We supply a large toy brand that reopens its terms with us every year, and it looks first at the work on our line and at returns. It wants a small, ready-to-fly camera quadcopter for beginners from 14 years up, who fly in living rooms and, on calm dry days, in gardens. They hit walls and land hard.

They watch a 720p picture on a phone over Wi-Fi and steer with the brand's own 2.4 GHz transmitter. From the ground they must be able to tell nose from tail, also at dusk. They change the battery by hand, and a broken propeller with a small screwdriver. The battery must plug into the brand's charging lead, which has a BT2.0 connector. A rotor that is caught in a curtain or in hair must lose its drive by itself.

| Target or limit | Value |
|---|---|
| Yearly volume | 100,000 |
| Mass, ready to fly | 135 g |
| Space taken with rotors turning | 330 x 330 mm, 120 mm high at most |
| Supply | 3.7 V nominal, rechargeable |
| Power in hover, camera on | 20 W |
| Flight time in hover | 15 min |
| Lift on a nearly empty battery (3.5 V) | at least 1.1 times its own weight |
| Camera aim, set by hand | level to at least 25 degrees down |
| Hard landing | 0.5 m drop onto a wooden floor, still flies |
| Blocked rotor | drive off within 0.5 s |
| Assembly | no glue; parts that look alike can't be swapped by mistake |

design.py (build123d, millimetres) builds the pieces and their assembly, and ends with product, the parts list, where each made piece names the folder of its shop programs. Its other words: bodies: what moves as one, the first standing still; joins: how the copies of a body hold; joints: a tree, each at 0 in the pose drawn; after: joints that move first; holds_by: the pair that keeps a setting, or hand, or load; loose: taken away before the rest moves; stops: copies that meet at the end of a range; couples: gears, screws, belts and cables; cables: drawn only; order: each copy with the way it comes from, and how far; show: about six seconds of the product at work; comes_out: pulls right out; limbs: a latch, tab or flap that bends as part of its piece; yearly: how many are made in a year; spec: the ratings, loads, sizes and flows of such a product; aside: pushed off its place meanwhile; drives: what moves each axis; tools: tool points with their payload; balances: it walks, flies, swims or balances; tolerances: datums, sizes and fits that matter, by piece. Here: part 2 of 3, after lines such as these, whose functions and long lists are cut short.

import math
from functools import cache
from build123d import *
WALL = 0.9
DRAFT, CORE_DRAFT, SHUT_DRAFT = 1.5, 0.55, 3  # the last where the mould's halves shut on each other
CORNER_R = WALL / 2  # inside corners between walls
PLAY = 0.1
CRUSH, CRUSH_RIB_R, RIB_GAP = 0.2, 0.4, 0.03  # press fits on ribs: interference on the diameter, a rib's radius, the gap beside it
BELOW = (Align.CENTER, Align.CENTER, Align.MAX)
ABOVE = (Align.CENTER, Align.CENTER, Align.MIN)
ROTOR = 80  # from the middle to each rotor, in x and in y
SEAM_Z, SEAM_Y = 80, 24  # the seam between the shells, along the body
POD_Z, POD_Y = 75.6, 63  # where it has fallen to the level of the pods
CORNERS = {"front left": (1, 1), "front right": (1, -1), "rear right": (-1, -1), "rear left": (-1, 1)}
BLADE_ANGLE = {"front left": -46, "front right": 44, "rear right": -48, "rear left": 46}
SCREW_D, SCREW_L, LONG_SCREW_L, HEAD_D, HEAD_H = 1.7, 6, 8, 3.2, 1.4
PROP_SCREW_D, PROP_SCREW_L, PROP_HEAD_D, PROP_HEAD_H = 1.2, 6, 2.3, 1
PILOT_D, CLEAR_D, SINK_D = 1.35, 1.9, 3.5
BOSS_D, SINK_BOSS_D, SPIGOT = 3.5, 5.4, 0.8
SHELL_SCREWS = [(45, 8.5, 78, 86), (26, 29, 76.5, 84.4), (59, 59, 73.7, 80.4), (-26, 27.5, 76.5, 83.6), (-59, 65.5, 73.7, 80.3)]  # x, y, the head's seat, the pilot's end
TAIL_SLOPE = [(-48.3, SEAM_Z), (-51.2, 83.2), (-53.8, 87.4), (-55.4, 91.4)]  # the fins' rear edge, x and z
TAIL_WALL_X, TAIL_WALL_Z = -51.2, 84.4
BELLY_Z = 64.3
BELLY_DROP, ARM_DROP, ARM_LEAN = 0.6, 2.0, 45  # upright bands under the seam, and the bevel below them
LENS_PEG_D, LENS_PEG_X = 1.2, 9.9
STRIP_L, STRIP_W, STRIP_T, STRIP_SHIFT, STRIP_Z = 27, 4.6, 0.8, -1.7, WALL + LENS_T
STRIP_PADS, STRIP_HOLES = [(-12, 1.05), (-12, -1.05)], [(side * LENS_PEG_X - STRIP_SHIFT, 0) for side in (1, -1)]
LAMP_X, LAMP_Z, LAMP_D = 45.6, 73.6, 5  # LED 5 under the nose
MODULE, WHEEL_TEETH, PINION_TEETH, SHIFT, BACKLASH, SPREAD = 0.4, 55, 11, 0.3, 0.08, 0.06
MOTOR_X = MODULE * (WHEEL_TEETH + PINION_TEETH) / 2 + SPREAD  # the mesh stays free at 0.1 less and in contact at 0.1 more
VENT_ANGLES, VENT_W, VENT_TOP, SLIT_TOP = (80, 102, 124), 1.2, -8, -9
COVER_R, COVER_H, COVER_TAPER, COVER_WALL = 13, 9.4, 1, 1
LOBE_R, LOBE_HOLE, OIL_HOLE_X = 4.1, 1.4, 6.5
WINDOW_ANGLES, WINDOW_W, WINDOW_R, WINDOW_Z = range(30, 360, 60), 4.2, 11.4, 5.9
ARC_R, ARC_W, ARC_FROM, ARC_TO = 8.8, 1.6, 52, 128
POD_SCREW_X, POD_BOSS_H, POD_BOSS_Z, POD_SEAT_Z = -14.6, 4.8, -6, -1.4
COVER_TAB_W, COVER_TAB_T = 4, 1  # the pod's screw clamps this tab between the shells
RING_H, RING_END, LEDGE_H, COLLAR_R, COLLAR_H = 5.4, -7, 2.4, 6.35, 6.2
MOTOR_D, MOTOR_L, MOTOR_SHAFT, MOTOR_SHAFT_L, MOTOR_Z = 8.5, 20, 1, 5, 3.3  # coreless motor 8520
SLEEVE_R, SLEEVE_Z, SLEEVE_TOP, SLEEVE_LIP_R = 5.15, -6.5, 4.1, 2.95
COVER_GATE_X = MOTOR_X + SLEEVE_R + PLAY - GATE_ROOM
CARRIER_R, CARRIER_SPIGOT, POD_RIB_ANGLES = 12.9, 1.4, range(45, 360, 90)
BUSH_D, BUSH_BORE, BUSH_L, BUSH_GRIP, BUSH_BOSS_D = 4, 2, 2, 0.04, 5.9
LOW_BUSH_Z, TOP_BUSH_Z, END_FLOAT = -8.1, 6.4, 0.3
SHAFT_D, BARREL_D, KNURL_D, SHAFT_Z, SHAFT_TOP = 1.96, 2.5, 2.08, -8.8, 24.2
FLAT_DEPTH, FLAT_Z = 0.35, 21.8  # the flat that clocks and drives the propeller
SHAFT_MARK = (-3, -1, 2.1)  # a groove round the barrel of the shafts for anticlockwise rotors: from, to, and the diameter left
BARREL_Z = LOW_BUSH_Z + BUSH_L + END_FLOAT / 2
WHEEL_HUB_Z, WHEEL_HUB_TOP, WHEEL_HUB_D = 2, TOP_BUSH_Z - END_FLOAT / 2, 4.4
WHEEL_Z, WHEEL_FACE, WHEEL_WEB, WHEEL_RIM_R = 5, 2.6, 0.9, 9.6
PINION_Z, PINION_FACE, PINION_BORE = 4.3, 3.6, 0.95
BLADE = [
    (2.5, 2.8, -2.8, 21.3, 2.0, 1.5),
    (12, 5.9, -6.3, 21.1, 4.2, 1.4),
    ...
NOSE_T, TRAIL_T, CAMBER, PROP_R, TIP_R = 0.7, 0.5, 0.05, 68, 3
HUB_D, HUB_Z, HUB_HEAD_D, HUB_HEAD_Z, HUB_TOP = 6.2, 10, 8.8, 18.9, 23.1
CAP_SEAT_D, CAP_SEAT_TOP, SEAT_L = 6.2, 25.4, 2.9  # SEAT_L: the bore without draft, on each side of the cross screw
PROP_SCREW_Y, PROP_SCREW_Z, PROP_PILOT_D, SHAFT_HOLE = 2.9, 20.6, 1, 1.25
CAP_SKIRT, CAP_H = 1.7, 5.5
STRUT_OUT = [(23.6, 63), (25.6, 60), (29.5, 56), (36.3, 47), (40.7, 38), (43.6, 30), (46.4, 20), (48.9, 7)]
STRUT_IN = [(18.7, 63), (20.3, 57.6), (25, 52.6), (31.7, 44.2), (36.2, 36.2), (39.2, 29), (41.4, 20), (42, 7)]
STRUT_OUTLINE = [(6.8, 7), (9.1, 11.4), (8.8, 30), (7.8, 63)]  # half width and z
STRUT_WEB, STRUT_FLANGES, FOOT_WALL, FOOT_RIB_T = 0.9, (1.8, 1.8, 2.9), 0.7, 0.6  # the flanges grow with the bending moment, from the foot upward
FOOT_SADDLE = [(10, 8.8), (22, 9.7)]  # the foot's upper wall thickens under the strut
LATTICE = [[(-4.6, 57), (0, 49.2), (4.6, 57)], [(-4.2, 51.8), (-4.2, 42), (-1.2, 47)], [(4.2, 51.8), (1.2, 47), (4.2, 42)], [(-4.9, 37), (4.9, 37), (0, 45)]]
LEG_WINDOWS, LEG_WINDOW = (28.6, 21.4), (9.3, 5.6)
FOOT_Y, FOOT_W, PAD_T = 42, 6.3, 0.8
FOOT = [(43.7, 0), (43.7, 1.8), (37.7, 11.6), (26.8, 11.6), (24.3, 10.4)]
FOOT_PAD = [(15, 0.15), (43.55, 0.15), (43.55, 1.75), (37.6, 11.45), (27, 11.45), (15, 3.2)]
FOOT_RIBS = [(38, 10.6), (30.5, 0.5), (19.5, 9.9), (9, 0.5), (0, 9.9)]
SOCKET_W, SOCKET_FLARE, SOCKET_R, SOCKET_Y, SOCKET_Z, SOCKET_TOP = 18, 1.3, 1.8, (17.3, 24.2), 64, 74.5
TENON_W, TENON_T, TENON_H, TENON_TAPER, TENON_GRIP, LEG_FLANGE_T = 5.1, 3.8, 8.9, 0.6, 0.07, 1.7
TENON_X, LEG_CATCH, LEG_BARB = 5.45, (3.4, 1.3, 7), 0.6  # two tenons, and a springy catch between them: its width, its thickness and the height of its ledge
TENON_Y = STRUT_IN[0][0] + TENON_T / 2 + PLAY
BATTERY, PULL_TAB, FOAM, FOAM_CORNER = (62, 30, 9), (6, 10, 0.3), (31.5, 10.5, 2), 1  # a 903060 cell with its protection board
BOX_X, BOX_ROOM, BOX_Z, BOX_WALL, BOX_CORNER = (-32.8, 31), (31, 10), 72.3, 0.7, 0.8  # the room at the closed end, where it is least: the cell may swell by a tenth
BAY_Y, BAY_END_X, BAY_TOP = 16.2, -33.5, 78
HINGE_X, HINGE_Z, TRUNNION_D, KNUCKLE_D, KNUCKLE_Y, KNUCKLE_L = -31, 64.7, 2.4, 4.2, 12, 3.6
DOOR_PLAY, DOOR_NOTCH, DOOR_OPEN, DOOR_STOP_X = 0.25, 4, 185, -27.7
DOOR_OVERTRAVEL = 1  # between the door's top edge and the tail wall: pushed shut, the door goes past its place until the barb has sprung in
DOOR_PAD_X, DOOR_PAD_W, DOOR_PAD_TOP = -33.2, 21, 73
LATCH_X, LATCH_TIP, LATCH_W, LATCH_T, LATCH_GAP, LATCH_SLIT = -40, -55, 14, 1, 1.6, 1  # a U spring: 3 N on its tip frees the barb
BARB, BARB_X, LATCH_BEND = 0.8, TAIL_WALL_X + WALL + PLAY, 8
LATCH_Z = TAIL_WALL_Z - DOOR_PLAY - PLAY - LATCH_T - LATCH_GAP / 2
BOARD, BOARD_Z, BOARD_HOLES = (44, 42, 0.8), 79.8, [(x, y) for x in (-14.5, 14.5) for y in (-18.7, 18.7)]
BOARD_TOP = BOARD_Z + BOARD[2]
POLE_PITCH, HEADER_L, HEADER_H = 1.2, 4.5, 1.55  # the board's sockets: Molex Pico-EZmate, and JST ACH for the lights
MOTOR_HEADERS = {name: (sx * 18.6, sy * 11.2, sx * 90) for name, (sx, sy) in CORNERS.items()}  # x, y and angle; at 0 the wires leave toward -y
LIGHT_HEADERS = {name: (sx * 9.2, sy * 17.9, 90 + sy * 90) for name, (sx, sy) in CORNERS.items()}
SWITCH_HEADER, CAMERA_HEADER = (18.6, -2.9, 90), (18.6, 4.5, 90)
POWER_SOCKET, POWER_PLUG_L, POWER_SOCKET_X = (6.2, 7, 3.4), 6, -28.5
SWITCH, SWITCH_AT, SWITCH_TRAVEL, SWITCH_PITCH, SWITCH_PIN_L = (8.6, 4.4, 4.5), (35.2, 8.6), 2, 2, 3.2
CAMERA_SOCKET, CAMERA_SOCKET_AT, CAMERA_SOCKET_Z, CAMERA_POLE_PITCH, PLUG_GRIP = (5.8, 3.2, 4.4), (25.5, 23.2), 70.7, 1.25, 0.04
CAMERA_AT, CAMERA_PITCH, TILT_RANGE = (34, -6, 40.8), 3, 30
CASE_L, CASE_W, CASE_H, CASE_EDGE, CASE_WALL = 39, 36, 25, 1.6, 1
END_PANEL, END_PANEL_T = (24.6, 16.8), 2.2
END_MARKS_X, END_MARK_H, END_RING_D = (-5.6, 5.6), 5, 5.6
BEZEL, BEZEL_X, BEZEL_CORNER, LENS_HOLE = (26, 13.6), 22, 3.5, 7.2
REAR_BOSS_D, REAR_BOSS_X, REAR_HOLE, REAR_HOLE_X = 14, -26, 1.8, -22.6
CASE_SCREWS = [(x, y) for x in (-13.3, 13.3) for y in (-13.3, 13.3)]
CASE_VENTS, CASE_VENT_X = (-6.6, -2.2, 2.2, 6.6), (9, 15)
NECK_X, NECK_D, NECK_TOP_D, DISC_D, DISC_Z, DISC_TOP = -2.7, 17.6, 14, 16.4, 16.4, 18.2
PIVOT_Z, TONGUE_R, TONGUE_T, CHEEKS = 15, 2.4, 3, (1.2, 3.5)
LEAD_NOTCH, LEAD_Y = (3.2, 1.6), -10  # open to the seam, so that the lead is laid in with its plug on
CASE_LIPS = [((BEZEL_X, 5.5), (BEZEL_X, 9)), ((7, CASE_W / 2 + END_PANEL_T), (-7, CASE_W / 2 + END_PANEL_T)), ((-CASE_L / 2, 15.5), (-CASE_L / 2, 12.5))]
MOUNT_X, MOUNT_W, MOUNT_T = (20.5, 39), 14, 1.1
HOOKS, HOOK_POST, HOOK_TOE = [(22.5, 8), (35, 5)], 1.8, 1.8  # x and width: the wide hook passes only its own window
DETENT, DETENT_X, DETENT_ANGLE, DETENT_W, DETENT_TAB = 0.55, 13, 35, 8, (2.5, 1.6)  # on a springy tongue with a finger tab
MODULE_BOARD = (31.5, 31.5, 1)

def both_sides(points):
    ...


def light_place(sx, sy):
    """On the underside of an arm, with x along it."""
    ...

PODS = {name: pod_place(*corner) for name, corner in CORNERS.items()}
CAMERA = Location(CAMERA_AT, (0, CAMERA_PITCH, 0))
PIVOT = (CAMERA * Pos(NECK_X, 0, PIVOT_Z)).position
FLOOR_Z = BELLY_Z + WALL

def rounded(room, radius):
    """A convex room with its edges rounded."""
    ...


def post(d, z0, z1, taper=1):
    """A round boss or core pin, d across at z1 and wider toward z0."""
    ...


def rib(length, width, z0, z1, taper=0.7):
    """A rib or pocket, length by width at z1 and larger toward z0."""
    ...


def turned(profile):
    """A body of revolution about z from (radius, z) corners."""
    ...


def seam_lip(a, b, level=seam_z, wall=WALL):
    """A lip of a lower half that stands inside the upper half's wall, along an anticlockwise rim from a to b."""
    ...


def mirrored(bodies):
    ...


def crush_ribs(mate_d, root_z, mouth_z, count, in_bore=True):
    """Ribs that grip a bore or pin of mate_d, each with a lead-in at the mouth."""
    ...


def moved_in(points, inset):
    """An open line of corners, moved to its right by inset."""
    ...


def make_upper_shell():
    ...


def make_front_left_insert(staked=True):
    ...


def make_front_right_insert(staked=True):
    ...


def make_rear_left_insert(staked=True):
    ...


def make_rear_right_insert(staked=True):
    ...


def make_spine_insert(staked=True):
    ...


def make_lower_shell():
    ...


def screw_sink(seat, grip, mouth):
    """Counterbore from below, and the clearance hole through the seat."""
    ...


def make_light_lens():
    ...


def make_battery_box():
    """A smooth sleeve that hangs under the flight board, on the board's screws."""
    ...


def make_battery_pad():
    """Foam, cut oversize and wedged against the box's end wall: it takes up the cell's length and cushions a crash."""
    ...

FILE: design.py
def door_line():
    """The door's outer face, x and z from the hinge upward."""
    top = TAIL_SLOPE[0][0] + 0.05, SEAM_Z - BELLY_DROP
    return [(HINGE_X, BELLY_Z), (top[0] + top[1] - BELLY_Z, BELLY_Z), top, (TAIL_WALL_X, TAIL_WALL_Z - DOOR_OVERTRAVEL)]


def door_pad(inset):
    """The broad face that shuts the battery in, or with inset the hollow behind it."""
    with BuildPart() as pad:
        with BuildSketch(Plane.YZ.offset(DOOR_PAD_X - inset)):
            with Locations((0, BELLY_Z)):
                Rectangle(DOOR_PAD_W - 2 * inset, 2 * (DOOR_PAD_TOP - BELLY_Z - inset))
        extrude(amount=-12, taper=-CORE_DRAFT)
    return pad.part


def latch_sides(draft):
    """Planes through the latch's widest place, at the barb; with a positive draft they close in toward the bend."""
    return [Plane((BARB_X, side * LATCH_W / 2, 0), z_dir=(math.tan(math.radians(draft)), side, 0)) for side in (1, -1)]


def door_latch():
    """A U spring on the door's top. Its square barb stands behind the tail wall until a finger presses the tip down."""
    slope, inner, outer = math.tan(math.radians(CORE_DRAFT)), LATCH_GAP / 2, LATCH_GAP / 2 + LATCH_T
    leg = lambda x, r: (x, LATCH_Z + r + math.copysign((LATCH_X - x) * slope, r))
    (x0, z0), (x1, z1) = door_line()[2:]
    foot = lambda r: leg(x0 + (x1 - x0) * (LATCH_Z + r - z0) / (z1 - z0) + 0.15, r)
    back, crest = leg(BARB_X, outer), TAIL_WALL_Z + BARB
    with BuildPart() as latch:
        with BuildSketch(Plane.XZ):
            with BuildLine():
                for r in (inner, outer):
                    ThreePointArc(leg(LATCH_X, r), (LATCH_X + r, LATCH_Z), leg(LATCH_X, -r))
                Polyline(leg(LATCH_X, -inner), foot(-inner), foot(-outer), leg(LATCH_X, -outer))
                Polyline(leg(LATCH_X, outer), leg(BARB_X + 2.6, outer), (BARB_X + 0.6, crest), (BARB_X, crest), back,
                         (LATCH_TIP, back[1] - (BARB_X - LATCH_TIP) * slope), leg(LATCH_TIP, inner), leg(LATCH_X, inner))
            make_face()
        extrude(amount=LATCH_W / 2 + 1, both=True)
        for plane in latch_sides(SHUT_DRAFT) + latch_sides(-CORE_DRAFT):
            split(bisect_by=plane, keep=Keep.BOTTOM)
    return latch.part


def make_battery_door():
    half, line = BAY_Y - DOOR_PLAY, door_line()
    with BuildPart() as pad:
        add(door_pad(0))
        split(bisect_by=Plane((line[2][0], 0, line[2][1]), z_dir=(1, 0, 1)).offset(WALL / 2), keep=Keep.TOP)
    with BuildPart() as door:
        with BuildSketch(Plane.XZ):
            inner = moved_in(line, WALL)
            Polygon(*line, (line[-1][0] + WALL + PLAY, line[-1][1]), *inner[-2::-1], align=None)
        extrude(amount=half, both=True)
        with Locations(*[(HINGE_X, side * (KNUCKLE_Y - DOOR_PLAY + 5), HINGE_Z) for side in (1, -1)]):
            Box(2 * DOOR_NOTCH, 10, 8, mode=Mode.SUBTRACT)
        with Locations((LATCH_X, 0, LATCH_Z - LATCH_GAP / 2 - LATCH_T + 0.3)):
            Box(30, LATCH_W + 2 * LATCH_SLIT, 10, align=ABOVE, mode=Mode.SUBTRACT)
        add([pad.part, door_latch()])
        with BuildSketch(Plane.XZ):  # a web between the pad and the hinge
            top = HINGE_Z + TRUNNION_D / 2
            Polygon((HINGE_X, HINGE_Z), (HINGE_X, top), (DOOR_PAD_X - 1.5, top + 0.04), (DOOR_PAD_X, HINGE_Z), align=None)
        extrude(amount=KNUCKLE_Y - DOOR_PLAY, both=True)
        add(door_pad(WALL), mode=Mode.SUBTRACT)
        r, end = TRUNNION_D / 2, KNUCKLE_Y + KNUCKLE_L - WALL - DOOR_PLAY
        with Locations(Location((HINGE_X, 0, HINGE_Z), (90, 0, 0))):
            add(turned([(0, -end), (r - 0.3, -end), (r, 0.3 - end), (r, end - 0.3), (r - 0.3, end), (0, end)]))
    return door.part


# ================================================================ Rotor drive
def cover_body(inset):
    with BuildPart() as body:
        shrink = COVER_H * math.tan(math.radians(COVER_TAPER))
        add(post(2 * (COVER_R - shrink - inset), -inset, COVER_H - inset, COVER_TAPER))
        with Locations((MOTOR_X, 0)):
            add(post(2 * (LOBE_R - inset), SLEEVE_TOP - inset, COVER_H - inset, COVER_TAPER))
    return body.part


def cover_windows():
    with BuildPart() as windows:
        with Locations(*[Rot(0, 0, a) * Pos(WINDOW_R + 2, 0) for a in WINDOW_ANGLES]):
            add(rib(4, WINDOW_W, COVER_H + 1, WINDOW_Z, 2))
    return windows.part


def make_pod_cover():
    with BuildPart() as cover:
        add(cover_body(0))
        fillet(cover.faces().sort_by(Axis.Z)[-1].edges(), 0.3)
        with Locations((MOTOR_X, 0, SLEEVE_TOP)):  # the upper shell's collar bears on this flange
            Cylinder(SLEEVE_R, COLLAR_H - WALL - SLEEVE_TOP, align=ABOVE)
        split(bisect_by=Plane.YZ.offset(COVER_GATE_X), keep=Keep.BOTTOM)  # a flat for the gate, under the collar
        with BuildSketch():
            with Locations((POD_SCREW_X, 0)):
                Circle(COVER_TAB_W / 2)
                Rectangle(COVER_TAB_W, COVER_TAB_W, align=(Align.MIN, Align.CENTER))
                Circle(CLEAR_D / 2, mode=Mode.SUBTRACT)
        extrude(amount=COVER_TAB_T)
        add(cover_body(COVER_WALL), mode=Mode.SUBTRACT)
        with Locations((MOTOR_X, 0)):
            add(post(2 * (SLEEVE_R + PLAY), -1, SLEEVE_TOP), mode=Mode.SUBTRACT)
        with Locations((MOTOR_X, 0), (OIL_HOLE_X, 0)):
            Cylinder(LOBE_HOLE / 2, 30, mode=Mode.SUBTRACT)
        add(post(BUSH_BOSS_D, COVER_H - 0.5, TOP_BUSH_Z))
        seat, top = (BUSH_D - BUSH_GRIP) / 2, TOP_BUSH_Z + BUSH_L  # as tight as ABS bears; the lip and the gear's hub shut the bush in
        add(turned([(0, TOP_BUSH_Z), (seat + 0.25, TOP_BUSH_Z), (seat, TOP_BUSH_Z + 0.3), (seat, top), (1.3, top), (1.3, COVER_H), (0, COVER_H)]), mode=Mode.SUBTRACT)
        add(cover_windows(), mode=Mode.SUBTRACT)
        with BuildSketch(Plane.XY.offset(COVER_H)):
            for start in (ARC_FROM, ARC_FROM + 180):
                with BuildLine(mode=Mode.PRIVATE) as path:
                    CenterArc((0, 0), ARC_R, start, ARC_TO - ARC_FROM)
                SlotArc(path.edges()[0], ARC_W)
        extrude(amount=-COVER_WALL, mode=Mode.SUBTRACT)
    return cover.part


def make_motor_carrier():
    spigot, seat, bore = COVER_R - COVER_WALL - 0.18, BUSH_D / 2 + RIB_GAP, MOTOR_D / 2 + RIB_GAP
    floor, tube = LOW_BUSH_Z - WALL, BUSH_BOSS_D / 2
    with BuildPart() as carrier:
        add(turned([(0, -WALL), (CARRIER_R, -WALL), (CARRIER_R, 0), (spigot, 0), (spigot - 0.05, CARRIER_SPIGOT - 0.3), (spigot - 0.3, CARRIER_SPIGOT),
                    (spigot - WALL, CARRIER_SPIGOT), (spigot - WALL - 0.05, 0), (0, 0)]))
        add(crush_ribs(2 * (COVER_R - COVER_WALL - RIB_GAP), 0, CARRIER_SPIGOT - 0.2, 4, in_bore=False))  # these centre the cover, and with it the mesh
        with BuildSketch():  # cooling air passes here
            with Locations(*[Rot(0, 0, a) * Pos(7.1, 0) for a in (72, 144, 216, 288)]):
                Circle(2.9)
        extrude(amount=-WALL, mode=Mode.SUBTRACT)
        add(post(2 * tube, -WALL / 2, floor))
        with Locations((MOTOR_X, 0)):
            add(turned([(0, SLEEVE_Z), (SLEEVE_R - 0.02, SLEEVE_Z), (SLEEVE_R + 0.08, -WALL / 2), (SLEEVE_R, SLEEVE_TOP), (0, SLEEVE_TOP)]))
            add(turned([(0, SLEEVE_Z), (bore + 0.11, SLEEVE_Z), (bore, MOTOR_Z), (SLEEVE_LIP_R, MOTOR_Z), (SLEEVE_LIP_R, SLEEVE_TOP), (0, SLEEVE_TOP)]), mode=Mode.SUBTRACT)
            add(crush_ribs(MOTOR_D, MOTOR_Z, SLEEVE_Z, 3))  # they hold the motor straight in the drafted bore
        add(turned([(0, floor), (1.3, floor), (1.3, LOW_BUSH_Z), (seat, LOW_BUSH_Z), (seat, LOW_BUSH_Z + BUSH_L), (seat + 0.07, LOW_BUSH_Z + BUSH_L + 0.3),
                    (seat + 0.13, -0.3), (seat + 0.4, 0), (0, 0)]), mode=Mode.SUBTRACT)
        add(crush_ribs(BUSH_D, LOW_BUSH_Z, LOW_BUSH_Z + BUSH_L + 0.3, 6))
        with Locations((POD_SCREW_X, 0)):  # the pod's screw boss clocks it
            Cylinder(SINK_BOSS_D / 2 + 0.05, 2 * WALL, align=BELOW, mode=Mode.SUBTRACT)
            Box(8, SINK_BOSS_D + 0.2, 2 * WALL, align=ABOVE, mode=Mode.SUBTRACT)
    return carrier.part


def gear_outline(teeth, shift, phase):
    """Involute teeth, 20 degrees; the first tooth's middle lies at phase."""
    pressure, pitch = math.radians(20), MODULE * teeth / 2
    base, tip, root = pitch * math.cos(pressure), pitch + MODULE * (1 + shift), pitch - MODULE * (1.25 - shift)
    involute = lambda a: math.tan(a) - a
    thickness = MODULE * (math.pi / 2 + 2 * shift * math.tan(pressure)) - BACKLASH / 2
    half = lambda r: thickness / (2 * pitch) + involute(pressure) - involute(math.acos(min(base / r, 1)))
    at = lambda r, a: (r * math.cos(a), r * math.sin(a))
    start, step = max(base, root), 2 * math.pi / teeth
    radii = [start + (tip - start) * k / 4 for k in range(5)]
    with BuildSketch() as outline:
        with BuildLine():
            for k in range(teeth):
                middle = math.radians(phase) + k * step
                for side in (-1, 1):
                    Spline(*[at(r, middle + side * half(r)) for r in radii])
                    if root < start:
                        Line(at(root, middle + side * half(start)), at(start, middle + side * half(start)))
                ThreePointArc(at(tip, middle - half(tip)), at(tip, middle), at(tip, middle + half(tip)))
                ThreePointArc(at(root, middle + half(start)), at(root, middle + step / 2), at(root, middle + step - half(start)))
        make_face()
    return outline.sketch


def make_main_gear():
    with BuildPart() as gear:
        with BuildSketch(Plane.XY.offset(WHEEL_Z)):
            add(gear_outline(WHEEL_TEETH, -SHIFT, 180 / WHEEL_TEETH))
            with PolarLocations(6.2, 6):
                Circle(2.3, mode=Mode.SUBTRACT)
        extrude(amount=WHEEL_FACE)
        add(post(2 * WHEEL_RIM_R, WHEEL_Z + WHEEL_FACE, WHEEL_Z + WHEEL_WEB, 3), mode=Mode.SUBTRACT)
        add(post(WHEEL_HUB_D, WHEEL_Z, WHEEL_HUB_Z))
        add(post(BUSH_D - 0.2, WHEEL_Z, WHEEL_HUB_TOP))
        r = BUSH_BORE / 2
        add(turned([(0, WHEEL_HUB_Z), (r + 0.12, WHEEL_HUB_Z), (r, WHEEL_HUB_Z + 0.3), (r, WHEEL_HUB_TOP), (0, WHEEL_HUB_TOP)]), mode=Mode.SUBTRACT)
    return gear.part


def make_pinion():
    with BuildPart() as pinion:
        with BuildSketch():
            add(gear_outline(PINION_TEETH, SHIFT, 180))
        extrude(amount=PINION_FACE)
        r = PINION_BORE / 2
        add(turned([(0, 0), (r + 0.2, 0), (r, 0.3), (r, PINION_FACE), (0, PINION_FACE)]), mode=Mode.SUBTRACT)
    return pinion.part


def shaft_profile():
    r, barrel, knurl = SHAFT_D / 2, BARREL_D / 2, KNURL_D / 2
    return [(0, SHAFT_Z), (r - 0.25, SHAFT_Z), (r, SHAFT_Z + 0.3), (r, BARREL_Z), (barrel, BARREL_Z), (barrel, WHEEL_HUB_Z), (knurl, WHEEL_HUB_Z),
            (knurl, WHEEL_HUB_TOP - 0.6), (r, WHEEL_HUB_TOP - 0.3), (r, SHAFT_TOP - 0.3), (r - 0.25, SHAFT_TOP), (0, SHAFT_TOP)]


def shaft_flat(play, hand):
    """What the flat takes from the shaft's top. It faces square to the cross screw (hand -1) or toward its head (1): on the wrong shaft the cross holes don't meet."""
    with BuildPart() as flat:
        with Locations((SHAFT_D / 2 - FLAT_DEPTH + play, 0, FLAT_Z + 3 * play)):
            Box(2, 4, 4, align=(Align.MIN, Align.CENTER, Align.MIN))
    return Rot(0, 0, 45 + 45 * hand) * flat.part


def rotor_shaft(hand):
    """hand 1 is for the rotors that turn anticlockwise."""
    with BuildPart() as shaft:
        add(turned(shaft_profile()))
        add(shaft_flat(0, hand), mode=Mode.SUBTRACT)
        with Locations(Location((0, 0, PROP_SCREW_Z), (90, 0, 0))):
            Cylinder(SHAFT_HOLE / 2, 4, mode=Mode.SUBTRACT)
        if hand > 0:
            z0, z1, d = SHAFT_MARK
            add(turned([(d / 2, z0), (BARREL_D, z0), (BARREL_D, z1), (d / 2, z1)]), mode=Mode.SUBTRACT)
    return shaft.part


def make_rotor_shaft_a():
    return rotor_shaft(-1)


def make_rotor_shaft_b():
    return rotor_shaft(1)


def camber_points(row, hand):
    """Trailing edge, middle and leading edge of a blade's mean line."""
    _, lead, trail, z, rise, _ = row
    return [(hand * trail, z - rise / 2), (hand * (lead + trail) / 2, z + CAMBER * (lead - trail)), (hand * lead, z + rise / 2)]


def propeller(hand):
    """hand 1 turns anticlockwise, seen from above."""
    with BuildPart() as blade:
        for row in BLADE:
            trail, middle, lead = (Vector(p) for p in camber_points(row, hand))
            ends = []
            for edge, thick, way in ((trail, TRAIL_T, -hand), (lead, NOSE_T, hand)):  # both are rounded
                ahead = (edge - middle).normalized() * thick / 2
                up = Vector(-ahead.Y, ahead.X) * way
                ends.append([edge - ahead + up, edge, edge - ahead - up])
            with BuildSketch(Plane.YZ.offset(row[0])):
                with BuildLine():
                    ThreePointArc(ends[0][0], middle + Vector(0, row[5] / 2), ends[1][0])
                    ThreePointArc(*ends[1])
                    ThreePointArc(ends[1][2], middle - Vector(0, row[5] / 2), ends[0][2])
                    ThreePointArc(*ends[0][::-1])
                make_face()
        loft()
        with BuildSketch(Plane.XY.offset(HUB_Z)) as plan:  # rounds the tip
            lead, trail = (hand * v for v in BLADE[-1][1:3])
            Polygon((0, 3 * lead), (0, 3 * trail), (PROP_R - 12, 2 * trail), (PROP_R, trail - hand * 0.3), (PROP_R, lead + hand * 0.3), (PROP_R - 12, 2 * lead), align=None)
            fillet(plan.vertices().group_by(Axis.X)[-1], 2 * TIP_R)
        extrude(amount=20, mode=Mode.INTERSECT)
    r, head, seat, bore, parting = HUB_D / 2, HUB_HEAD_D / 2, CAP_SEAT_D / 2, BUSH_BORE / 2, BLADE[0][3]
    with BuildPart() as socket:  # blind, with a flat: the propeller stops on the shaft's end with the cross holes in line
        add(turned([(0, HUB_Z), (bore + 0.3, HUB_Z), (bore + 0.08, HUB_Z + 0.5), (bore, PROP_SCREW_Z - SEAT_L), (bore, SHAFT_TOP - 0.3), (bore - 0.2, SHAFT_TOP), (0, SHAFT_TOP)]))
        add(shaft_flat(0.03, hand), mode=Mode.SUBTRACT)
    with BuildPart() as prop:
        add(turned([(0, HUB_Z), (r - 0.08, HUB_Z), (r + 0.08, HUB_HEAD_Z - 0.5), (head - 0.5, HUB_HEAD_Z - 0.3), (head - 0.03, HUB_HEAD_Z + 0.3), (head, parting), (head - 0.03, HUB_TOP),
                    (seat, HUB_TOP), (seat, CAP_SEAT_TOP - 0.3), (seat - 0.3, CAP_SEAT_TOP), (0, CAP_SEAT_TOP)]))
        with PolarLocations(0, 2):
            add(blade.part)
        add(socket.part, mode=Mode.SUBTRACT)
        with Locations(Location((0, PROP_SCREW_Y, PROP_SCREW_Z), (-90, 0, 0))):  # the cross screw bites on both sides of the shaft
            Cylinder(PROP_PILOT_D / 2, PROP_SCREW_L + 0.7, align=BELOW, mode=Mode.SUBTRACT)
            Cylinder(PROP_HEAD_D / 2 + 0.15, head, align=ABOVE, mode=Mode.SUBTRACT)
    return prop.part


def make_propeller_a():
    return propeller(-1)


def make_propeller_b():
    return propeller(1)


def make_propeller_cap():
    r, bore, seat = HUB_HEAD_D / 2, CAP_SEAT_D / 2 + RIB_GAP, CAP_SEAT_TOP - HUB_TOP
    with BuildPart() as cap:
        with BuildSketch(Plane.XZ):
            with BuildLine():
                Polyline((bore, seat), (bore + 0.04, 0.3), (bore + 0.25, 0), (r, 0), (r - 0.05, CAP_SKIRT - 0.4), (r - 0.2, CAP_SKIRT))
                Spline((r - 0.2, CAP_SKIRT), (0.66 * r, CAP_H - 1.6), (0, CAP_H), tangents=((-0.15, 1), (-1, 0.15)))
                Line((0, CAP_H), (0, CAP_H - 1.1))
                ThreePointArc((0, CAP_H - 1.1), (0.6 * bore, CAP_H - 1.95), (bore, seat))
            make_face()
        revolve(axis=Axis.Z)
        add(crush_ribs(CAP_SEAT_D + CRUSH / 2, seat + 0.2, 0.3, 6))  # a lighter grip, for the thin plated wall
    return cap.part


# ================================================================ Leg
def outward(points, start, end, taper=0.7):
    """An outline in x and z, drawn from y = start to end with draft."""
    with BuildPart() as body:
        with BuildSketch(Plane.XZ.offset(-start)):
            Polygon(*points, align=None)
        extrude(amount=end - start, dir=(0, 1, 0), taper=taper)
    return body.part


def symmetric(half):
    return half + [(-x, z) for x, z in half[::-1]]


def inboard_of(line):
    """All that lies between a curve in y and z and the drone's middle."""
    with BuildPart() as body:
        with BuildSketch(Plane.YZ):
            with BuildLine():
                Spline(*line)
                Polyline(line[-1], (line[-1][0], -40), (-40, -40), (-40, 110), (line[0][0], 110), line[0])
            make_face()
        extrude(amount=90, both=True)
    return body.part


def pad_hollows(wall):
    """Behind the two raised pads of a foot."""
    y1, corners = FOOT_Y + FOOT_W, FOOT_PAD[-1:] + FOOT_PAD + FOOT_PAD[:1]
    inside = moved_in(corners, -wall - 0.1)[1:-1]
    return [outward([(side * x, z) for x, z in inside[::side]], y1 - 1, y1 + PAD_T - wall, 5) for side in (1, -1)]

def make_leg():
    y0, y1, flange = STRUT_IN[0][0], FOOT_Y + FOOT_W, SOCKET_Z - LEG_FLANGE_T
    with BuildPart() as channel:
        add(outward(symmetric([(x - t, z) for (x, z), t in zip([(STRUT_OUTLINE[1][0], FOOT[-1][1]), *STRUT_OUTLINE[2:]], STRUT_FLANGES)]), y0 - 1, y1))
        add(inboard_of(moved_in(STRUT_OUT, STRUT_WEB)), mode=Mode.INTERSECT)
    with BuildPart() as foot_room:
        add(outward(symmetric(moved_in([(0, 0), *FOOT, (0, FOOT[-1][1])], -FOOT_WALL)[1:-1] + FOOT_SADDLE[::-1]), FOOT_Y, y1 - FOOT_WALL))
        add(pad_hollows(FOOT_WALL))
        for a, b in zip(FOOT_RIBS, FOOT_RIBS[1:]):
            for side in (1, -1):
                line = [(side * a[0], a[1]), (side * b[0], b[1])]
                add(outward(moved_in(line, FOOT_RIB_T / 2) + moved_in(line, -FOOT_RIB_T / 2)[::-1], FOOT_Y - 0.1, y1 + PAD_T, -0.6), mode=Mode.SUBTRACT)
    with BuildPart() as leg:
        add(outward(symmetric(STRUT_OUTLINE), y0 - 1, y1 + 2))
        add(inboard_of(STRUT_OUT), mode=Mode.INTERSECT)
        add(inboard_of(STRUT_IN), mode=Mode.SUBTRACT)
        add(channel.part, mode=Mode.SUBTRACT)
        with BuildSketch(Plane.XZ) as lattice:
            for corners in LATTICE:
                Polygon(*corners, align=None)
            fillet(lattice.vertices(), 0.55)
            with Locations(*[(0, z) for z in LEG_WINDOWS]):
                RectangleRounded(*LEG_WINDOW, 1.2)
        extrude(amount=-60, mode=Mode.SUBTRACT)
        add(outward(symmetric(FOOT), FOOT_Y, y1))
        for side in (1, -1):
            add(outward([(side * x, z) for x, z in FOOT_PAD[::side]], y1 - 0.2, y1 + PAD_T, 10))
        add(foot_room.part, mode=Mode.SUBTRACT)
        add(outward(symmetric([(SOCKET_W / 2, flange), (SOCKET_W / 2, SOCKET_Z)]), y0, SOCKET_Y[1] + 0.3))
        with BuildPart() as tenons:
            with Locations(*[(side * TENON_X, TENON_Y, SOCKET_Z) for side in (1, -1)]):
                add(rib(TENON_W, TENON_T, -0.5, TENON_H, TENON_TAPER))
            fillet(tenons.edges().group_by(SortBy.LENGTH)[-1], CORNER_R + 2 * PLAY)
            chamfer(tenons.faces().group_by(Axis.Z)[-1].edges(), 0.5)
        with BuildSketch(Plane.YZ):  # the catch hooks over a ledge in the socket
            (width, thick, ledge), face, top = LEG_CATCH, TENON_Y - (TENON_T - TENON_GRIP) / 2, SOCKET_Z + TENON_H
            Polygon((face, SOCKET_Z - 0.5), (face + thick, SOCKET_Z - 0.5), (face + thick, top), (face + 0.3, top),
                    (face - LEG_BARB, SOCKET_Z + ledge + LEG_BARB * 0.8), (face, SOCKET_Z + ledge), align=None)
        extrude(amount=width / 2, both=True)
    return leg.part


# ================================================================ Camera
def case_body(inset, corner=0):
    """The whole case, or with inset the room inside it, whose edges have the radius corner."""
    with BuildPart() as drum:
        with BuildSketch(Plane.XZ):
            SlotOverall(CASE_L - 2 * inset, CASE_H - 2 * inset)
        extrude(amount=CASE_W / 2 + 1, both=True)
        for side in (1, -1):
            for way in (1, -1):
                split(bisect_by=Plane((0, side * (CASE_W / 2 - inset), 0), z_dir=(0, side, way * 0.02)), keep=Keep.BOTTOM)
        chamfer([e for e in drum.edges() if abs(e.center().Y) > CASE_W / 3 and abs(e.center().Z) > 1], CASE_EDGE - 0.6 * inset)
    with BuildPart() as bezel:
        for x, grow in ((CASE_L / 2 - 6, 1), (BEZEL_X - inset, 0)):
            with BuildSketch(Plane.YZ.offset(x)) as face:
                Rectangle(BEZEL[0] + 2 * (grow - inset), BEZEL[1] + 2 * (grow - inset))
                chamfer(face.vertices(), BEZEL_CORNER - 0.6 * inset)
        loft(ruled=True)
        for way in (1, -1):
            split(bisect_by=Plane((BEZEL_X - inset - 0.01, 0, 0), z_dir=(1, 0, way * 0.03)), keep=Keep.BOTTOM)
    with BuildPart() as rear:
        with Locations(Location((REAR_BOSS_X + inset, 0, 0), (0, 90, 0))):
            Cylinder(REAR_BOSS_D / 2 - inset, 12, align=ABOVE)
        for way in (1, -1):
            split(bisect_by=Plane((REAR_BOSS_X + inset + 0.01, 0, 0), z_dir=(-1, 0, way * 0.03)), keep=Keep.BOTTOM)
    with BuildPart() as panel:
        with BuildSketch(Plane.XZ.offset(CASE_W / 2 - 1 - inset)):
            SlotOverall(END_PANEL[0] + 0.8 - 1.4 * inset, END_PANEL[1] + 0.8 - 1.4 * inset)
        extrude(amount=END_PANEL_T + 1.1, taper=20)
        for way in (1, -1):
            split(bisect_by=Plane((0, inset - CASE_W / 2 - END_PANEL_T, 0), z_dir=(0, -1, way * 0.02)), keep=Keep.BOTTOM)
    with BuildPart() as body:
        add([*[rounded(form.part, corner) for form in (drum, bezel, rear)], *mirrored([rounded(panel.part, corner)])])
    return body.part


def end_marks():
    """Raised bars and a boss on each end panel."""
    with BuildPart() as marks:
        with BuildSketch(Plane.XZ.offset(CASE_W / 2 + END_PANEL_T - 0.5)):
            with Locations(*[(x, 0) for x in (*END_MARKS_X, 0)]):
                SlotOverall(2 * END_MARK_H, 1.1, rotation=90)
            Circle(END_RING_D / 2)
        extrude(amount=1)
        for way in (1, -1):
            split(bisect_by=Plane((0, -CASE_W / 2 - END_PANEL_T - 0.4, 0), z_dir=(0, -1, way * 0.02)), keep=Keep.BOTTOM)
        mirror(about=Plane.XZ)
    return marks.part


def neck(inset):
    return Pos(NECK_X, 0) * turned([(0, 6), (NECK_D / 2 - inset, 6), (NECK_D / 2 - inset, CASE_H / 2 - 1.4), (NECK_TOP_D / 2 - inset, DISC_Z), (NECK_TOP_D / 2 - inset - 0.05, DISC_TOP - inset), (0, DISC_TOP - inset)])


def case_half(side, fittings, extra=()):
    with BuildPart() as room:
        add([case_body(CASE_WALL, CASE_WALL / 2), *[rounded(neck(CASE_WALL), CASE_WALL / 2) for _ in extra]])
        add(fittings, mode=Mode.SUBTRACT)
    with BuildPart() as half:
        add([case_body(0), end_marks(), *extra])
        add(room.part, mode=Mode.SUBTRACT)
        split(bisect_by=Plane.XY, keep=Keep.TOP if side > 0 else Keep.BOTTOM)
        with Locations(Location((BEZEL_X - 2, 0, 0), (0, 90, 0))):
            Cylinder(LENS_HOLE / 2, 3, align=ABOVE, mode=Mode.SUBTRACT)
        with Locations(Location((REAR_HOLE_X, 0, 0), (90, 0, 0))):
            Cylinder(REAR_HOLE / 2, REAR_BOSS_D, align=ABOVE, mode=Mode.SUBTRACT)
    return half.part


def case_vents():
    with BuildPart() as vents:
        with Locations(*[(sum(CASE_VENT_X) / 2, y) for y in CASE_VENTS]):
            add(rib(CASE_VENT_X[1] - CASE_VENT_X[0], VENT_W, CASE_H / 2 + 1, 7.9))
    return vents.part


def make_camera_top():
    with BuildPart() as fittings:
        with Locations(*CASE_SCREWS):
            add(post(SINK_BOSS_D - 0.2, CASE_H / 2, MODULE_BOARD[2] / 2))
        for side, thick in zip((1, -1), CHEEKS):  # the cheeks that squeeze the mount's tongue
            with Locations((NECK_X, side * (TONGUE_T + thick) / 2)):
                add(rib(2 * TONGUE_R, thick, DISC_TOP, PIVOT_Z - TONGUE_R))
    with BuildPart() as disc:
        with Locations((NECK_X, 0, DISC_Z)):
            Cylinder(DISC_D / 2, DISC_TOP - DISC_Z, align=ABOVE)
        chamfer(disc.faces().sort_by(Axis.Z)[-1].edges(), 0.3)
    with BuildPart() as top:
        add(case_half(1, fittings.part, [neck(0), disc.part]))
        with Locations(*[Location((x, y), (180, 0, 0)) for x, y in CASE_SCREWS]):
            add(screw_sink(-MODULE_BOARD[2] / 2 - WALL, WALL, -CASE_H / 2 - 1), mode=Mode.SUBTRACT)
        add(case_vents(), mode=Mode.SUBTRACT)
        with Locations((-CASE_L / 2, LEAD_Y)):
            add(rib(4 * WALL, LEAD_NOTCH[0], -1, LEAD_NOTCH[1], 3), mode=Mode.SUBTRACT)
        tilt = math.radians(TILT_RANGE)  # the slot's ends are the tilt's stops
        with Locations((NECK_X + TONGUE_R, 0, PIVOT_Z)):
            Box(TONGUE_R + TONGUE_R / math.cos(tilt) + (DISC_TOP - PIVOT_Z) * math.tan(tilt), TONGUE_T, 10, align=(Align.MAX, Align.CENTER, Align.CENTER), mode=Mode.SUBTRACT)
        with Locations(Location((NECK_X, 0, PIVOT_Z), (-90, 0, 0))):
            Cylinder(PILOT_D / 2, TONGUE_T / 2 + CHEEKS[1] + 0.3, align=BELOW, mode=Mode.SUBTRACT)
            Cylinder(CLEAR_D / 2, NECK_D, align=ABOVE, mode=Mode.SUBTRACT)
            with Locations((0, 0, TONGUE_T / 2 + CHEEKS[0])):
                Cylinder(SINK_D / 2, NECK_D, align=ABOVE, mode=Mode.SUBTRACT)
    return top.part


def make_camera_bottom():
    with BuildPart() as fittings:
        with Locations(*CASE_SCREWS):
            add(post(BOSS_D, -CASE_H / 2, -MODULE_BOARD[2] / 2))
    with BuildPart() as lips:
        add(mirrored([seam_lip(a, b, lambda y: 0, CASE_WALL) for a, b in CASE_LIPS]))
        add(case_body(WALL / 2), mode=Mode.INTERSECT)
    with BuildPart() as bottom:
        add([case_half(-1, fittings.part), lips.part])
        with Locations(*CASE_SCREWS):
            add(post(PILOT_D - 0.05, 0, -SCREW_L - 2, 0.5), mode=Mode.SUBTRACT)
    return bottom.part


def make_camera_mount():
    """Its hooks go up through the belly and slide forward until the detent drops into its slot."""
    top, (x0, x1), (tab_l, tab_drop) = BELLY_Z, MOUNT_X, DETENT_TAB
    with BuildPart() as mount:
        with BuildSketch(Plane.XZ):
            with Locations(((x0 + x1) / 2, top - MOUNT_T / 2)):
                Rectangle(x1 - x0, MOUNT_T)
        extrude(amount=MOUNT_W / 2, both=True, taper=0.6)
        for x, width in HOOKS:
            with BuildSketch(Plane.XZ):
                back, front, over = x - HOOK_POST / 2, x + HOOK_POST / 2, FLOOR_Z + PLAY
                Polygon((back, top - 0.5), (front, top - 0.5), (front, over), (front + HOOK_TOE - 0.5, over), (front + HOOK_TOE, over + 0.3), (front + HOOK_TOE, over + 1), (back, over + 1), align=None)
            extrude(amount=width / 2, both=True, taper=0.6)
        with BuildSketch(Plane.XZ):
            foot, end = DETENT / math.tan(math.radians(DETENT_ANGLE)) + 0.15, DETENT_X - 1.5
            Polygon((x0 + 0.5, top - MOUNT_T), (x0 + 0.5, top), (DETENT_X + foot, top), (DETENT_X + 0.15, top + DETENT), (DETENT_X - 0.15, top + DETENT), (DETENT_X - foot, top),
                    (end, top), (end - tab_l, top - tab_drop), (end - tab_l + 0.5, top - tab_drop - MOUNT_T + 0.15), (end + 0.3, top - MOUNT_T), align=None)
        extrude(amount=DETENT_W / 2, both=True, taper=0.6)
        with BuildSketch(Plane.XZ):
            with Locations((PIVOT.X, PIVOT.Z)):
                Circle(TONGUE_R)
                Rectangle(2 * TONGUE_R, top - 0.5 - PIVOT.Z, align=(Align.CENTER, Align.MIN))
                Circle(CLEAR_D / 2, mode=Mode.SUBTRACT)
        extrude(amount=TONGUE_T / 2, both=True)
    return mount.part


# ================================================================ Circuit boards
def make_flight_board():
    with BuildPart() as board:
        with BuildSketch():
            RectangleRounded(*BOARD[:2], 2)
            with Locations(*BOARD_HOLES):
                Circle(CLEAR_D / 2, mode=Mode.SUBTRACT)
        extrude(amount=BOARD[2])
    return board.part


def make_light_strip():
    with BuildPart() as strip:
        Box(STRIP_L, STRIP_W, STRIP_T, align=ABOVE)
        with Locations(*STRIP_HOLES):
            Cylinder((LENS_PEG_D + PLAY) / 2, STRIP_T, align=ABOVE, mode=Mode.SUBTRACT)
    return strip.part


# ================================================================ Bought parts
def make_screw(length=SCREW_L, d=SCREW_D, head_d=HEAD_D, head_h=HEAD_H):
    r, head = d / 2, head_d / 2
    with BuildPart() as screw:
        add(turned([(0, -length), (0.17 * r, -length), (r, 0.8 * d - length), (r, 0), (head, 0), (head, 0.58 * head_h), (0.67 * head, head_h), (0, head_h)]))
        with Locations(*[Location((0, 0, head_h), (0, 0, a)) for a in (0, 90)]):
            Box(d, d / 4, 1.1 * head_h, mode=Mode.SUBTRACT)
    return screw.part


def make_bush():
    with BuildPart() as bush:
        Cylinder(BUSH_D / 2, BUSH_L, align=ABOVE)
        Cylinder(BUSH_BORE / 2, BUSH_L, align=ABOVE, mode=Mode.SUBTRACT)
        chamfer(bush.edges().filter_by(GeomType.CIRCLE), 0.1)
    return bush.part


def make_motor_can():
    with BuildPart() as can:
        Cylinder(MOTOR_D / 2, MOTOR_L, align=BELOW)
        fillet(can.edges().group_by(Axis.Z)[-1], 0.4)
        Cylinder(1.5, 0.5, align=ABOVE)
        with Locations((0, 0, -MOTOR_L)):
            Cylinder(MOTOR_D / 2 - 0.5, 0.8, mode=Mode.SUBTRACT)
        with Locations((0, 0, 0.5)):
            Cylinder(MOTOR_SHAFT / 2 + 0.03, MOTOR_L - 1.5, align=BELOW, mode=Mode.SUBTRACT)
    return can.part


def make_motor_shaft():
    with BuildPart() as shaft:
        with Locations((0, 0, MOTOR_SHAFT_L)):
            Cylinder(MOTOR_SHAFT / 2, MOTOR_SHAFT_L + MOTOR_L - 3, align=BELOW)
        chamfer(shaft.edges().group_by(Axis.Z)[-1], 0.1)
    return shaft.part


def make_battery():
    with BuildPart() as cell:
        Box(*BATTERY, align=ABOVE)
        fillet(cell.edges().filter_by(Axis.X), 2.5)
        fillet(cell.faces().filter_by(Axis.X).edges(), 0.8)
        with Locations((-BATTERY[0] / 2, 0, BATTERY[2] - 1.5)):  # a tab of its wrapping tape, to draw it out by
            Box(*PULL_TAB, align=(Align.MAX, Align.CENTER, Align.CENTER))
    return cell.part


def make_power_socket():
    with BuildPart() as socket:
        Box(*POWER_SOCKET, align=ABOVE)
        with Locations((0, POWER_SOCKET[1] / 2, POWER_SOCKET[2] / 2)):
            add(plug_nose(-PLUG_GRIP / 2), mode=Mode.SUBTRACT)
    return socket.part


def plug_nose(grow):
    with BuildPart() as nose:
        with BuildSketch(Plane.XZ) as face:
            Rectangle(POWER_SOCKET[0] - 1.2 + 2 * grow, POWER_SOCKET[2] - 1.2 + 2 * grow)
            chamfer(face.vertices().group_by(Axis.Y)[-1], 0.7)  # the key
        extrude(amount=3.5)
    return nose.part


def make_power_plug():
    with BuildPart() as plug:
        add(plug_nose(0))
        Box(POWER_SOCKET[0], POWER_PLUG_L, POWER_SOCKET[2], align=(Align.CENTER, Align.MIN, Align.CENTER))
    return plug.part


def make_header_plug(poles, key=1, grow=0):
    """Pressed down into its socket; the cut corner keys it."""
    with BuildPart() as plug:
        with BuildSketch(Plane.XY.offset(0.3)) as plan:
            Rectangle(poles * POLE_PITCH + 0.6 + 2 * grow, HEADER_L - 0.8 + 2 * grow)
            chamfer(plan.vertices().group_by(Axis.Y)[-1].sort_by(Axis.X)[-key], 0.6 + 0.6 * grow)
        extrude(amount=HEADER_H - 0.3)
    return plug.part


def make_header(poles, key=1):
    with BuildPart() as header:
        Box(poles * POLE_PITCH + 1.8, HEADER_L, HEADER_H - 0.1, align=ABOVE)
        add(make_header_plug(poles, key, -PLUG_GRIP / 2), mode=Mode.SUBTRACT)
        with Locations((0, -HEADER_L / 2, 0.6)):  # the wires leave here
            Box(poles * POLE_PITCH, 1, HEADER_H, align=ABOVE, mode=Mode.SUBTRACT)
    return header.part


def make_camera_socket():
    length, width, high = CAMERA_SOCKET
    with BuildPart() as socket:
        Box(length, width, high, align=ABOVE)
        Box(length - 1.2 - PLUG_GRIP, width - 0.8, 3, align=ABOVE, mode=Mode.SUBTRACT)
        with Locations((0, width / 2 - 0.4)):  # the key
            Box(1, 0.8, 3, align=ABOVE)
    return socket.part


def make_camera_plug():
    length, width, _ = CAMERA_SOCKET
    with BuildPart() as plug:
        with Locations((0, 0, 3)):
            Box(length - 1.2, width - 0.8, 5.6, align=BELOW)
        with Locations((0, width / 2 - 0.4)):
            Box(1.1, 0.9, 10, mode=Mode.SUBTRACT)
    return plug.part


def make_switch_body():
    length, width, high = SWITCH
    with BuildPart() as body:
        Box(length - 0.4, width - 0.4, high, align=ABOVE)
        with Locations((0, 0, high)):
            Box(length, width, high - 0.8, align=BELOW)
            Box(2.2 + SWITCH_TRAVEL, 1.7, 1, align=BELOW, mode=Mode.SUBTRACT)
        with GridLocations(SWITCH_PITCH, 0, 3, 1):
            Box(0.6, 0.4, SWITCH_PIN_L, align=BELOW)
        with Locations(*[(side * (length / 2 - 0.2), 0, 1) for side in (1, -1)]):  # the frame's legs
            Box(0.3, 1.1, 4, align=BELOW)
    return body.part


def make_switch_lever():
    with BuildPart() as lever:
        with Locations((-SWITCH_TRAVEL / 2, 0, SWITCH[2] - 0.95)):
            Box(2, 1.5, 4.95, align=ABOVE)
    return lever.part


def make_nose_lamp():
    r = LAMP_D / 2
    with BuildPart() as lamp:
        Cylinder(r + 0.4, 1, align=ABOVE)
        Cylinder(r, 6.1, align=ABOVE)
        with Locations((0, 0, 6.1)):
            Sphere(r)
        with Locations((0, -1.27), (0, 1.27)):
            Box(0.5, 0.5, 4, align=BELOW)
    return lamp.part


def make_camera_module():
    with BuildPart() as module:
        Box(*MODULE_BOARD)
        with Locations(*CASE_SCREWS):
            Cylinder(CLEAR_D / 2, 2, mode=Mode.SUBTRACT)
        with Locations((-2, 0, 0)):  # shield over the radio
            Box(16, 16, 2.6, align=ABOVE)
    return module.part


def make_camera_lens():
    with BuildPart() as lens:
        with Locations(Location((MODULE_BOARD[0] / 2, 0, 0), (0, 90, 0))):
            Box(8, 8, 3.5, align=ABOVE)
            Cylinder(LENS_HOLE / 2 - PLAY, BEZEL_X - MODULE_BOARD[0] / 2 - 0.2, align=ABOVE)
            with Locations((0, 0, BEZEL_X - MODULE_BOARD[0] / 2 - 0.2)):
                Cone(1.2, 2.8, 0.8, align=BELOW, mode=Mode.SUBTRACT)
    return lens.part


# ================================================================ Assembly
def spin(name):
    """1 for a rotor that turns anticlockwise."""
    return -CORNERS[name][0] * CORNERS[name][1]


def rotor_place(name):
    sx, sy = CORNERS[name]
    return Location((sx * ROTOR, sy * ROTOR, POD_Z), (0, 0, BLADE_ANGLE[name]))


FLIP = Rot(180, 0, 0)
ROTORS = {name: rotor_place(name) for name in CORNERS}
MOTORS = {name: pod * Pos(MOTOR_X, 0, MOTOR_Z) for name, pod in PODS.items()}
LENSES = {name: light_place(*corner) for name, corner in CORNERS.items()}
STRIPS = {name: lens * Pos(STRIP_SHIFT, 0, STRIP_Z + STRIP_T) * FLIP for name, lens in LENSES.items()}
BOX_FLOOR = Location((BOX_X[1], 0, BOX_Z - BOX_ROOM[1] / 2), (0, -CORE_DRAFT, 0))
BOX_ROOF = Location((BOX_X[1], 0, BOX_Z + BOX_ROOM[1] / 2 + BOX_WALL), (0, CORE_DRAFT, 0))
BATTERY_PLACE = BOX_FLOOR * Pos(-FOAM[2] - BATTERY[0] / 2, 0)
POWER_SOCKET_PLACE = BOX_ROOF * Location((POWER_SOCKET_X - BOX_X[1], POWER_PLUG_L / 2, 0), (0, 0, 180))  # plugged together outside, and laid on the box
POWER_PLUG_PLACE = POWER_SOCKET_PLACE * Pos(0, POWER_SOCKET[1] / 2, POWER_SOCKET[2] / 2)
SWITCH_PLACE = Location((*SWITCH_AT, FLOOR_Z + SWITCH[2]), (0, 0, 90)) * FLIP
CAMERA_SOCKET_PLACE = Pos(*CAMERA_SOCKET_AT, CAMERA_SOCKET_Z)


def on_board(x, y, angle):
    return Location((x, y, BOARD_TOP), (0, 0, angle))


if __name__ == "__main__":
    cover, carrier, bush, can, motor_shaft = make_pod_cover(), make_motor_carrier(), make_bush(), make_motor_can(), make_motor_shaft()
    pinion, gear, cap, leg = make_pinion(), make_main_gear(), make_propeller_cap(), make_leg()
    shaft_a, shaft_b = make_rotor_shaft_a(), make_rotor_shaft_b()
    propeller_a, propeller_b, lens, strip = make_propeller_a(), make_propeller_b(), make_light_lens(), make_light_strip()
    screw, long_screw, prop_screw = make_screw(), make_screw(LONG_SCREW_L), make_screw(PROP_SCREW_L, PROP_SCREW_D, PROP_HEAD_D, PROP_HEAD_H)
    motor_header, motor_plug, light_header, light_plug = make_header(2), make_header_plug(2), make_header(2, 0), make_header_plug(2, 0)
    assembly = Compound(children=[
        Location() * make_lower_shell(),  # Lower shell-1
        Location() * make_upper_shell(),  # Upper shell-1
        Location() * make_front_left_insert(),  # Front left insert-1
        Location() * make_front_right_insert(),  # Front right insert-1
        Location() * make_rear_left_insert(),  # Rear left insert-1
        Location() * make_rear_right_insert(),  # Rear right insert-1
        Location() * make_spine_insert(),  # Spine insert-1
        *[Pos(x, y, seat) * FLIP * screw for x, y, seat, _ in both_sides(SHELL_SCREWS)],  # Shell screw
        *[pod * cover for pod in PODS.values()],  # Pod cover
        *[pod * carrier for pod in PODS.values()],  # Motor carrier
        *[pod * Pos(POD_SCREW_X, 0, POD_SEAT_Z) * FLIP * screw for pod in PODS.values()],  # Pod screw
        *[pod * Pos(0, 0, z) * bush for z in (LOW_BUSH_Z, TOP_BUSH_Z) for pod in PODS.values()],  # Bush
        *[motor * can for motor in MOTORS.values()],  # Motor
        *[motor * motor_shaft for motor in MOTORS.values()],  # Motor shaft
        *[pod * Pos(MOTOR_X, 0, PINION_Z) * pinion for pod in PODS.values()],  # Pinion
        *[pod * gear for pod in PODS.values()],  # Main gear
        *[rotor * shaft_a for name, rotor in ROTORS.items() if spin(name) < 0],  # Rotor shaft A
        *[rotor * shaft_b for name, rotor in ROTORS.items() if spin(name) > 0],  # Rotor shaft B
        *[rotor * propeller_a for name, rotor in ROTORS.items() if spin(name) < 0],  # Propeller A
        *[rotor * propeller_b for name, rotor in ROTORS.items() if spin(name) > 0],  # Propeller B
        *[rotor * Location((0, PROP_SCREW_Y, PROP_SCREW_Z), (-90, 0, 0)) * prop_screw for rotor in ROTORS.values()],  # Propeller screw
        *[rotor * Pos(0, 0, HUB_TOP) * cap for rotor in ROTORS.values()],  # Propeller cap
        *[Rot(0, 0, a) * leg for a in (0, 180)],  # Leg
        *[place * lens for place in LENSES.values()],  # Light lens
        *[STRIPS[name] * strip for name in ("front left", "front right")],  # Green light strip
        *[STRIPS[name] * strip for name in ("rear right", "rear left")],  # Red light strip
        Location((LAMP_X, 0, LAMP_Z), (0, 90, 0)) * make_nose_lamp(),  # Nose lamp-1
        Pos(0, 0, BOARD_Z) * make_flight_board(),  # Flight board-1
        *[Pos(x, y, BOARD_TOP) * long_screw for x, y in BOARD_HOLES],  # Board screw
        *[on_board(*at) * motor_header for at in MOTOR_HEADERS.values()],  # Motor socket
        *[on_board(*at) * motor_plug for at in MOTOR_HEADERS.values()],  # Motor plug
        *[on_board(*at) * light_header for at in LIGHT_HEADERS.values()],  # Light socket
        *[on_board(*at) * light_plug for at in LIGHT_HEADERS.values()],  # Light plug
        on_board(*SWITCH_HEADER) * make_header(4),  # Switch socket-1
        on_board(*SWITCH_HEADER) * make_header_plug(4),  # Switch plug-1
        on_board(*CAMERA_HEADER) * make_header(3),  # Camera lead socket-1
        on_board(*CAMERA_HEADER) * make_header_plug(3),  # Camera lead plug-1
        SWITCH_PLACE * make_switch_body(),  # Switch-1
        SWITCH_PLACE * make_switch_lever(),  # Switch lever-1
        Location() * make_battery_box(),  # Battery box-1
        Plane((BOX_X[1], 0, BOX_Z), (0, 1, 0), (-1, 0, 0)).location * make_battery_pad(),  # Battery pad-1
        BATTERY_PLACE * make_battery(),  # Battery-1
        POWER_SOCKET_PLACE * make_power_socket(),  # Battery socket-1
        POWER_PLUG_PLACE * make_power_plug(),  # Battery plug-1
        Location() * make_battery_door(),  # Battery door-1
        CAMERA_SOCKET_PLACE * make_camera_socket(),  # Camera socket-1
        CAMERA_SOCKET_PLACE * make_camera_plug(),  # Camera plug-1
        Pos(0, CAMERA_AT[1]) * make_camera_mount(),  # Camera mount-1
        CAMERA * make_camera_top(),  # Camera top-1
        CAMERA * make_camera_bottom(),  # Camera bottom-1
        CAMERA * make_camera_module(),  # Camera module-1
        CAMERA * make_camera_lens(),  # Camera lens-1
        *[CAMERA * Pos(x, y, MODULE_BOARD[2] / 2 + WALL) * screw for x, y in CASE_SCREWS],  # Camera screw
        CAMERA * Location((NECK_X, TONGUE_T / 2 + CHEEKS[0], PIVOT_Z), (-90, 0, 0)) * long_screw,  # Tilt screw-1
    ])


def moulded(folder, finish, material="ABS"):
    return {"folder": folder, "material": material, "finish": finish}


def insert(folder):
    return {**moulded(folder, ORANGE), "set": True}


def connector(name, grams):
    return {"bought": name, "material": "PA6", "finish": "white plastic", "grams": grams}


def press_fit(d, x, z, band):
    """An upright diameter that holds by its interference alone. Crush ribs have the limits of the bore in which they stand."""
    return {"features": [{"at": [x + d / 2, 0, z], "size": list(band)}]}


def copies(name, count):
    return [f"{name}-{k + 1}" for k in range(count)]


GREY, ORANGE, BLACK = "#70747a plastic", "#ee6418 plastic", "#1c1c1e plastic"
UP, DOWN = [0, 0, 1], [0, 0, -1]
NUMBERS = {name: k + 1 for k, name in enumerate(CORNERS)}
PROPELLERS = dict(zip(CORNERS, ("Propeller A-1", "Propeller B-1", "Propeller A-2", "Propeller B-2")))
SHAFTS = {NUMBERS[name]: prop.replace("Propeller", "Rotor shaft") for name, prop in PROPELLERS.items()}
STRIP_NAMES = dict(zip(CORNERS, (*copies("Green light strip", 2), *copies("Red light strip", 2))))
INSERTS = [f"{name} insert-1" for name in ("Front left", "Front right", "Rear left", "Rear right", "Spine")]
MOTOR = "coreless motor 8.5 x 20, shaft 1, 3.7 V, 46000 rpm, for either direction"
SLIDE_SWITCH = "slide switch SPDT, 8.6 x 4.4, 2 mm travel, lever 4"
WIFI_CAMERA = "Wi-Fi camera module 720p with lens and aerial, 3.7 V 0.3 A"
SCREW = {"bought": f"TAPPING {SCREW_D}x{SCREW_L}"}
LONG_SCREW = {"bought": f"TAPPING {SCREW_D}x{LONG_SCREW_L}", "material": "zinc steel", "finish": "black paint"}  # black, to tell it from the short one
HEADERS = [*copies("Motor socket", 4), *copies("Light socket", 4), "Switch socket-1", "Camera lead socket-1"]
HEADER_PLUGS = [name.replace("socket", "plug") for name in HEADERS]
POWER_PLUGS = ["Battery socket-1", "Battery plug-1"]
CAMERA_PARTS = ["Camera top-1", "Camera bottom-1", "Camera module-1", "Camera lens-1", *copies("Camera screw", 4), "Tilt screw-1"]
WIRE, THIN_WIRE, POWER_WIRE = 0.8, 0.6, 1.6


def lead(colour, points, first, last, d=WIRE, bodies=()):
    """A wire through points; it leaves the first and meets the last in the given directions."""
    points = [Vector(p) for p in points]
    ways = [Vector(first), *((b - a).normalized() + (c - b).normalized() for a, b, c in zip(points, points[1:], points[2:])), Vector(last)]
    names = [*bodies, *["frame"] * len(points)]
    return {"d": d, "finish": f"{colour} plastic", "through": [[name, list(p), list(way.normalized())] for name, p, way in zip(names, points, ways)]}


def on(place, *point):
    return (place * Pos(*point)).position


def pole(header, poles, k):
    """Where wire k leaves a plug on the board, a point just outside it, and the way that it leaves."""
    place, x = on_board(*header), (k - (poles - 1) / 2) * POLE_PITCH
    start, outside = (on(place, x, y, 1.1) for y in (0.4 - HEADER_L / 2, -1 - HEADER_L / 2))
    return start, outside, outside - start


def beside(way, apart):
    """A way, moved to its left by apart."""
    plan = moved_in([p[:2] for p in way], -apart)
    return [(*p, z) for p, (_, _, z) in zip(plan, way)]
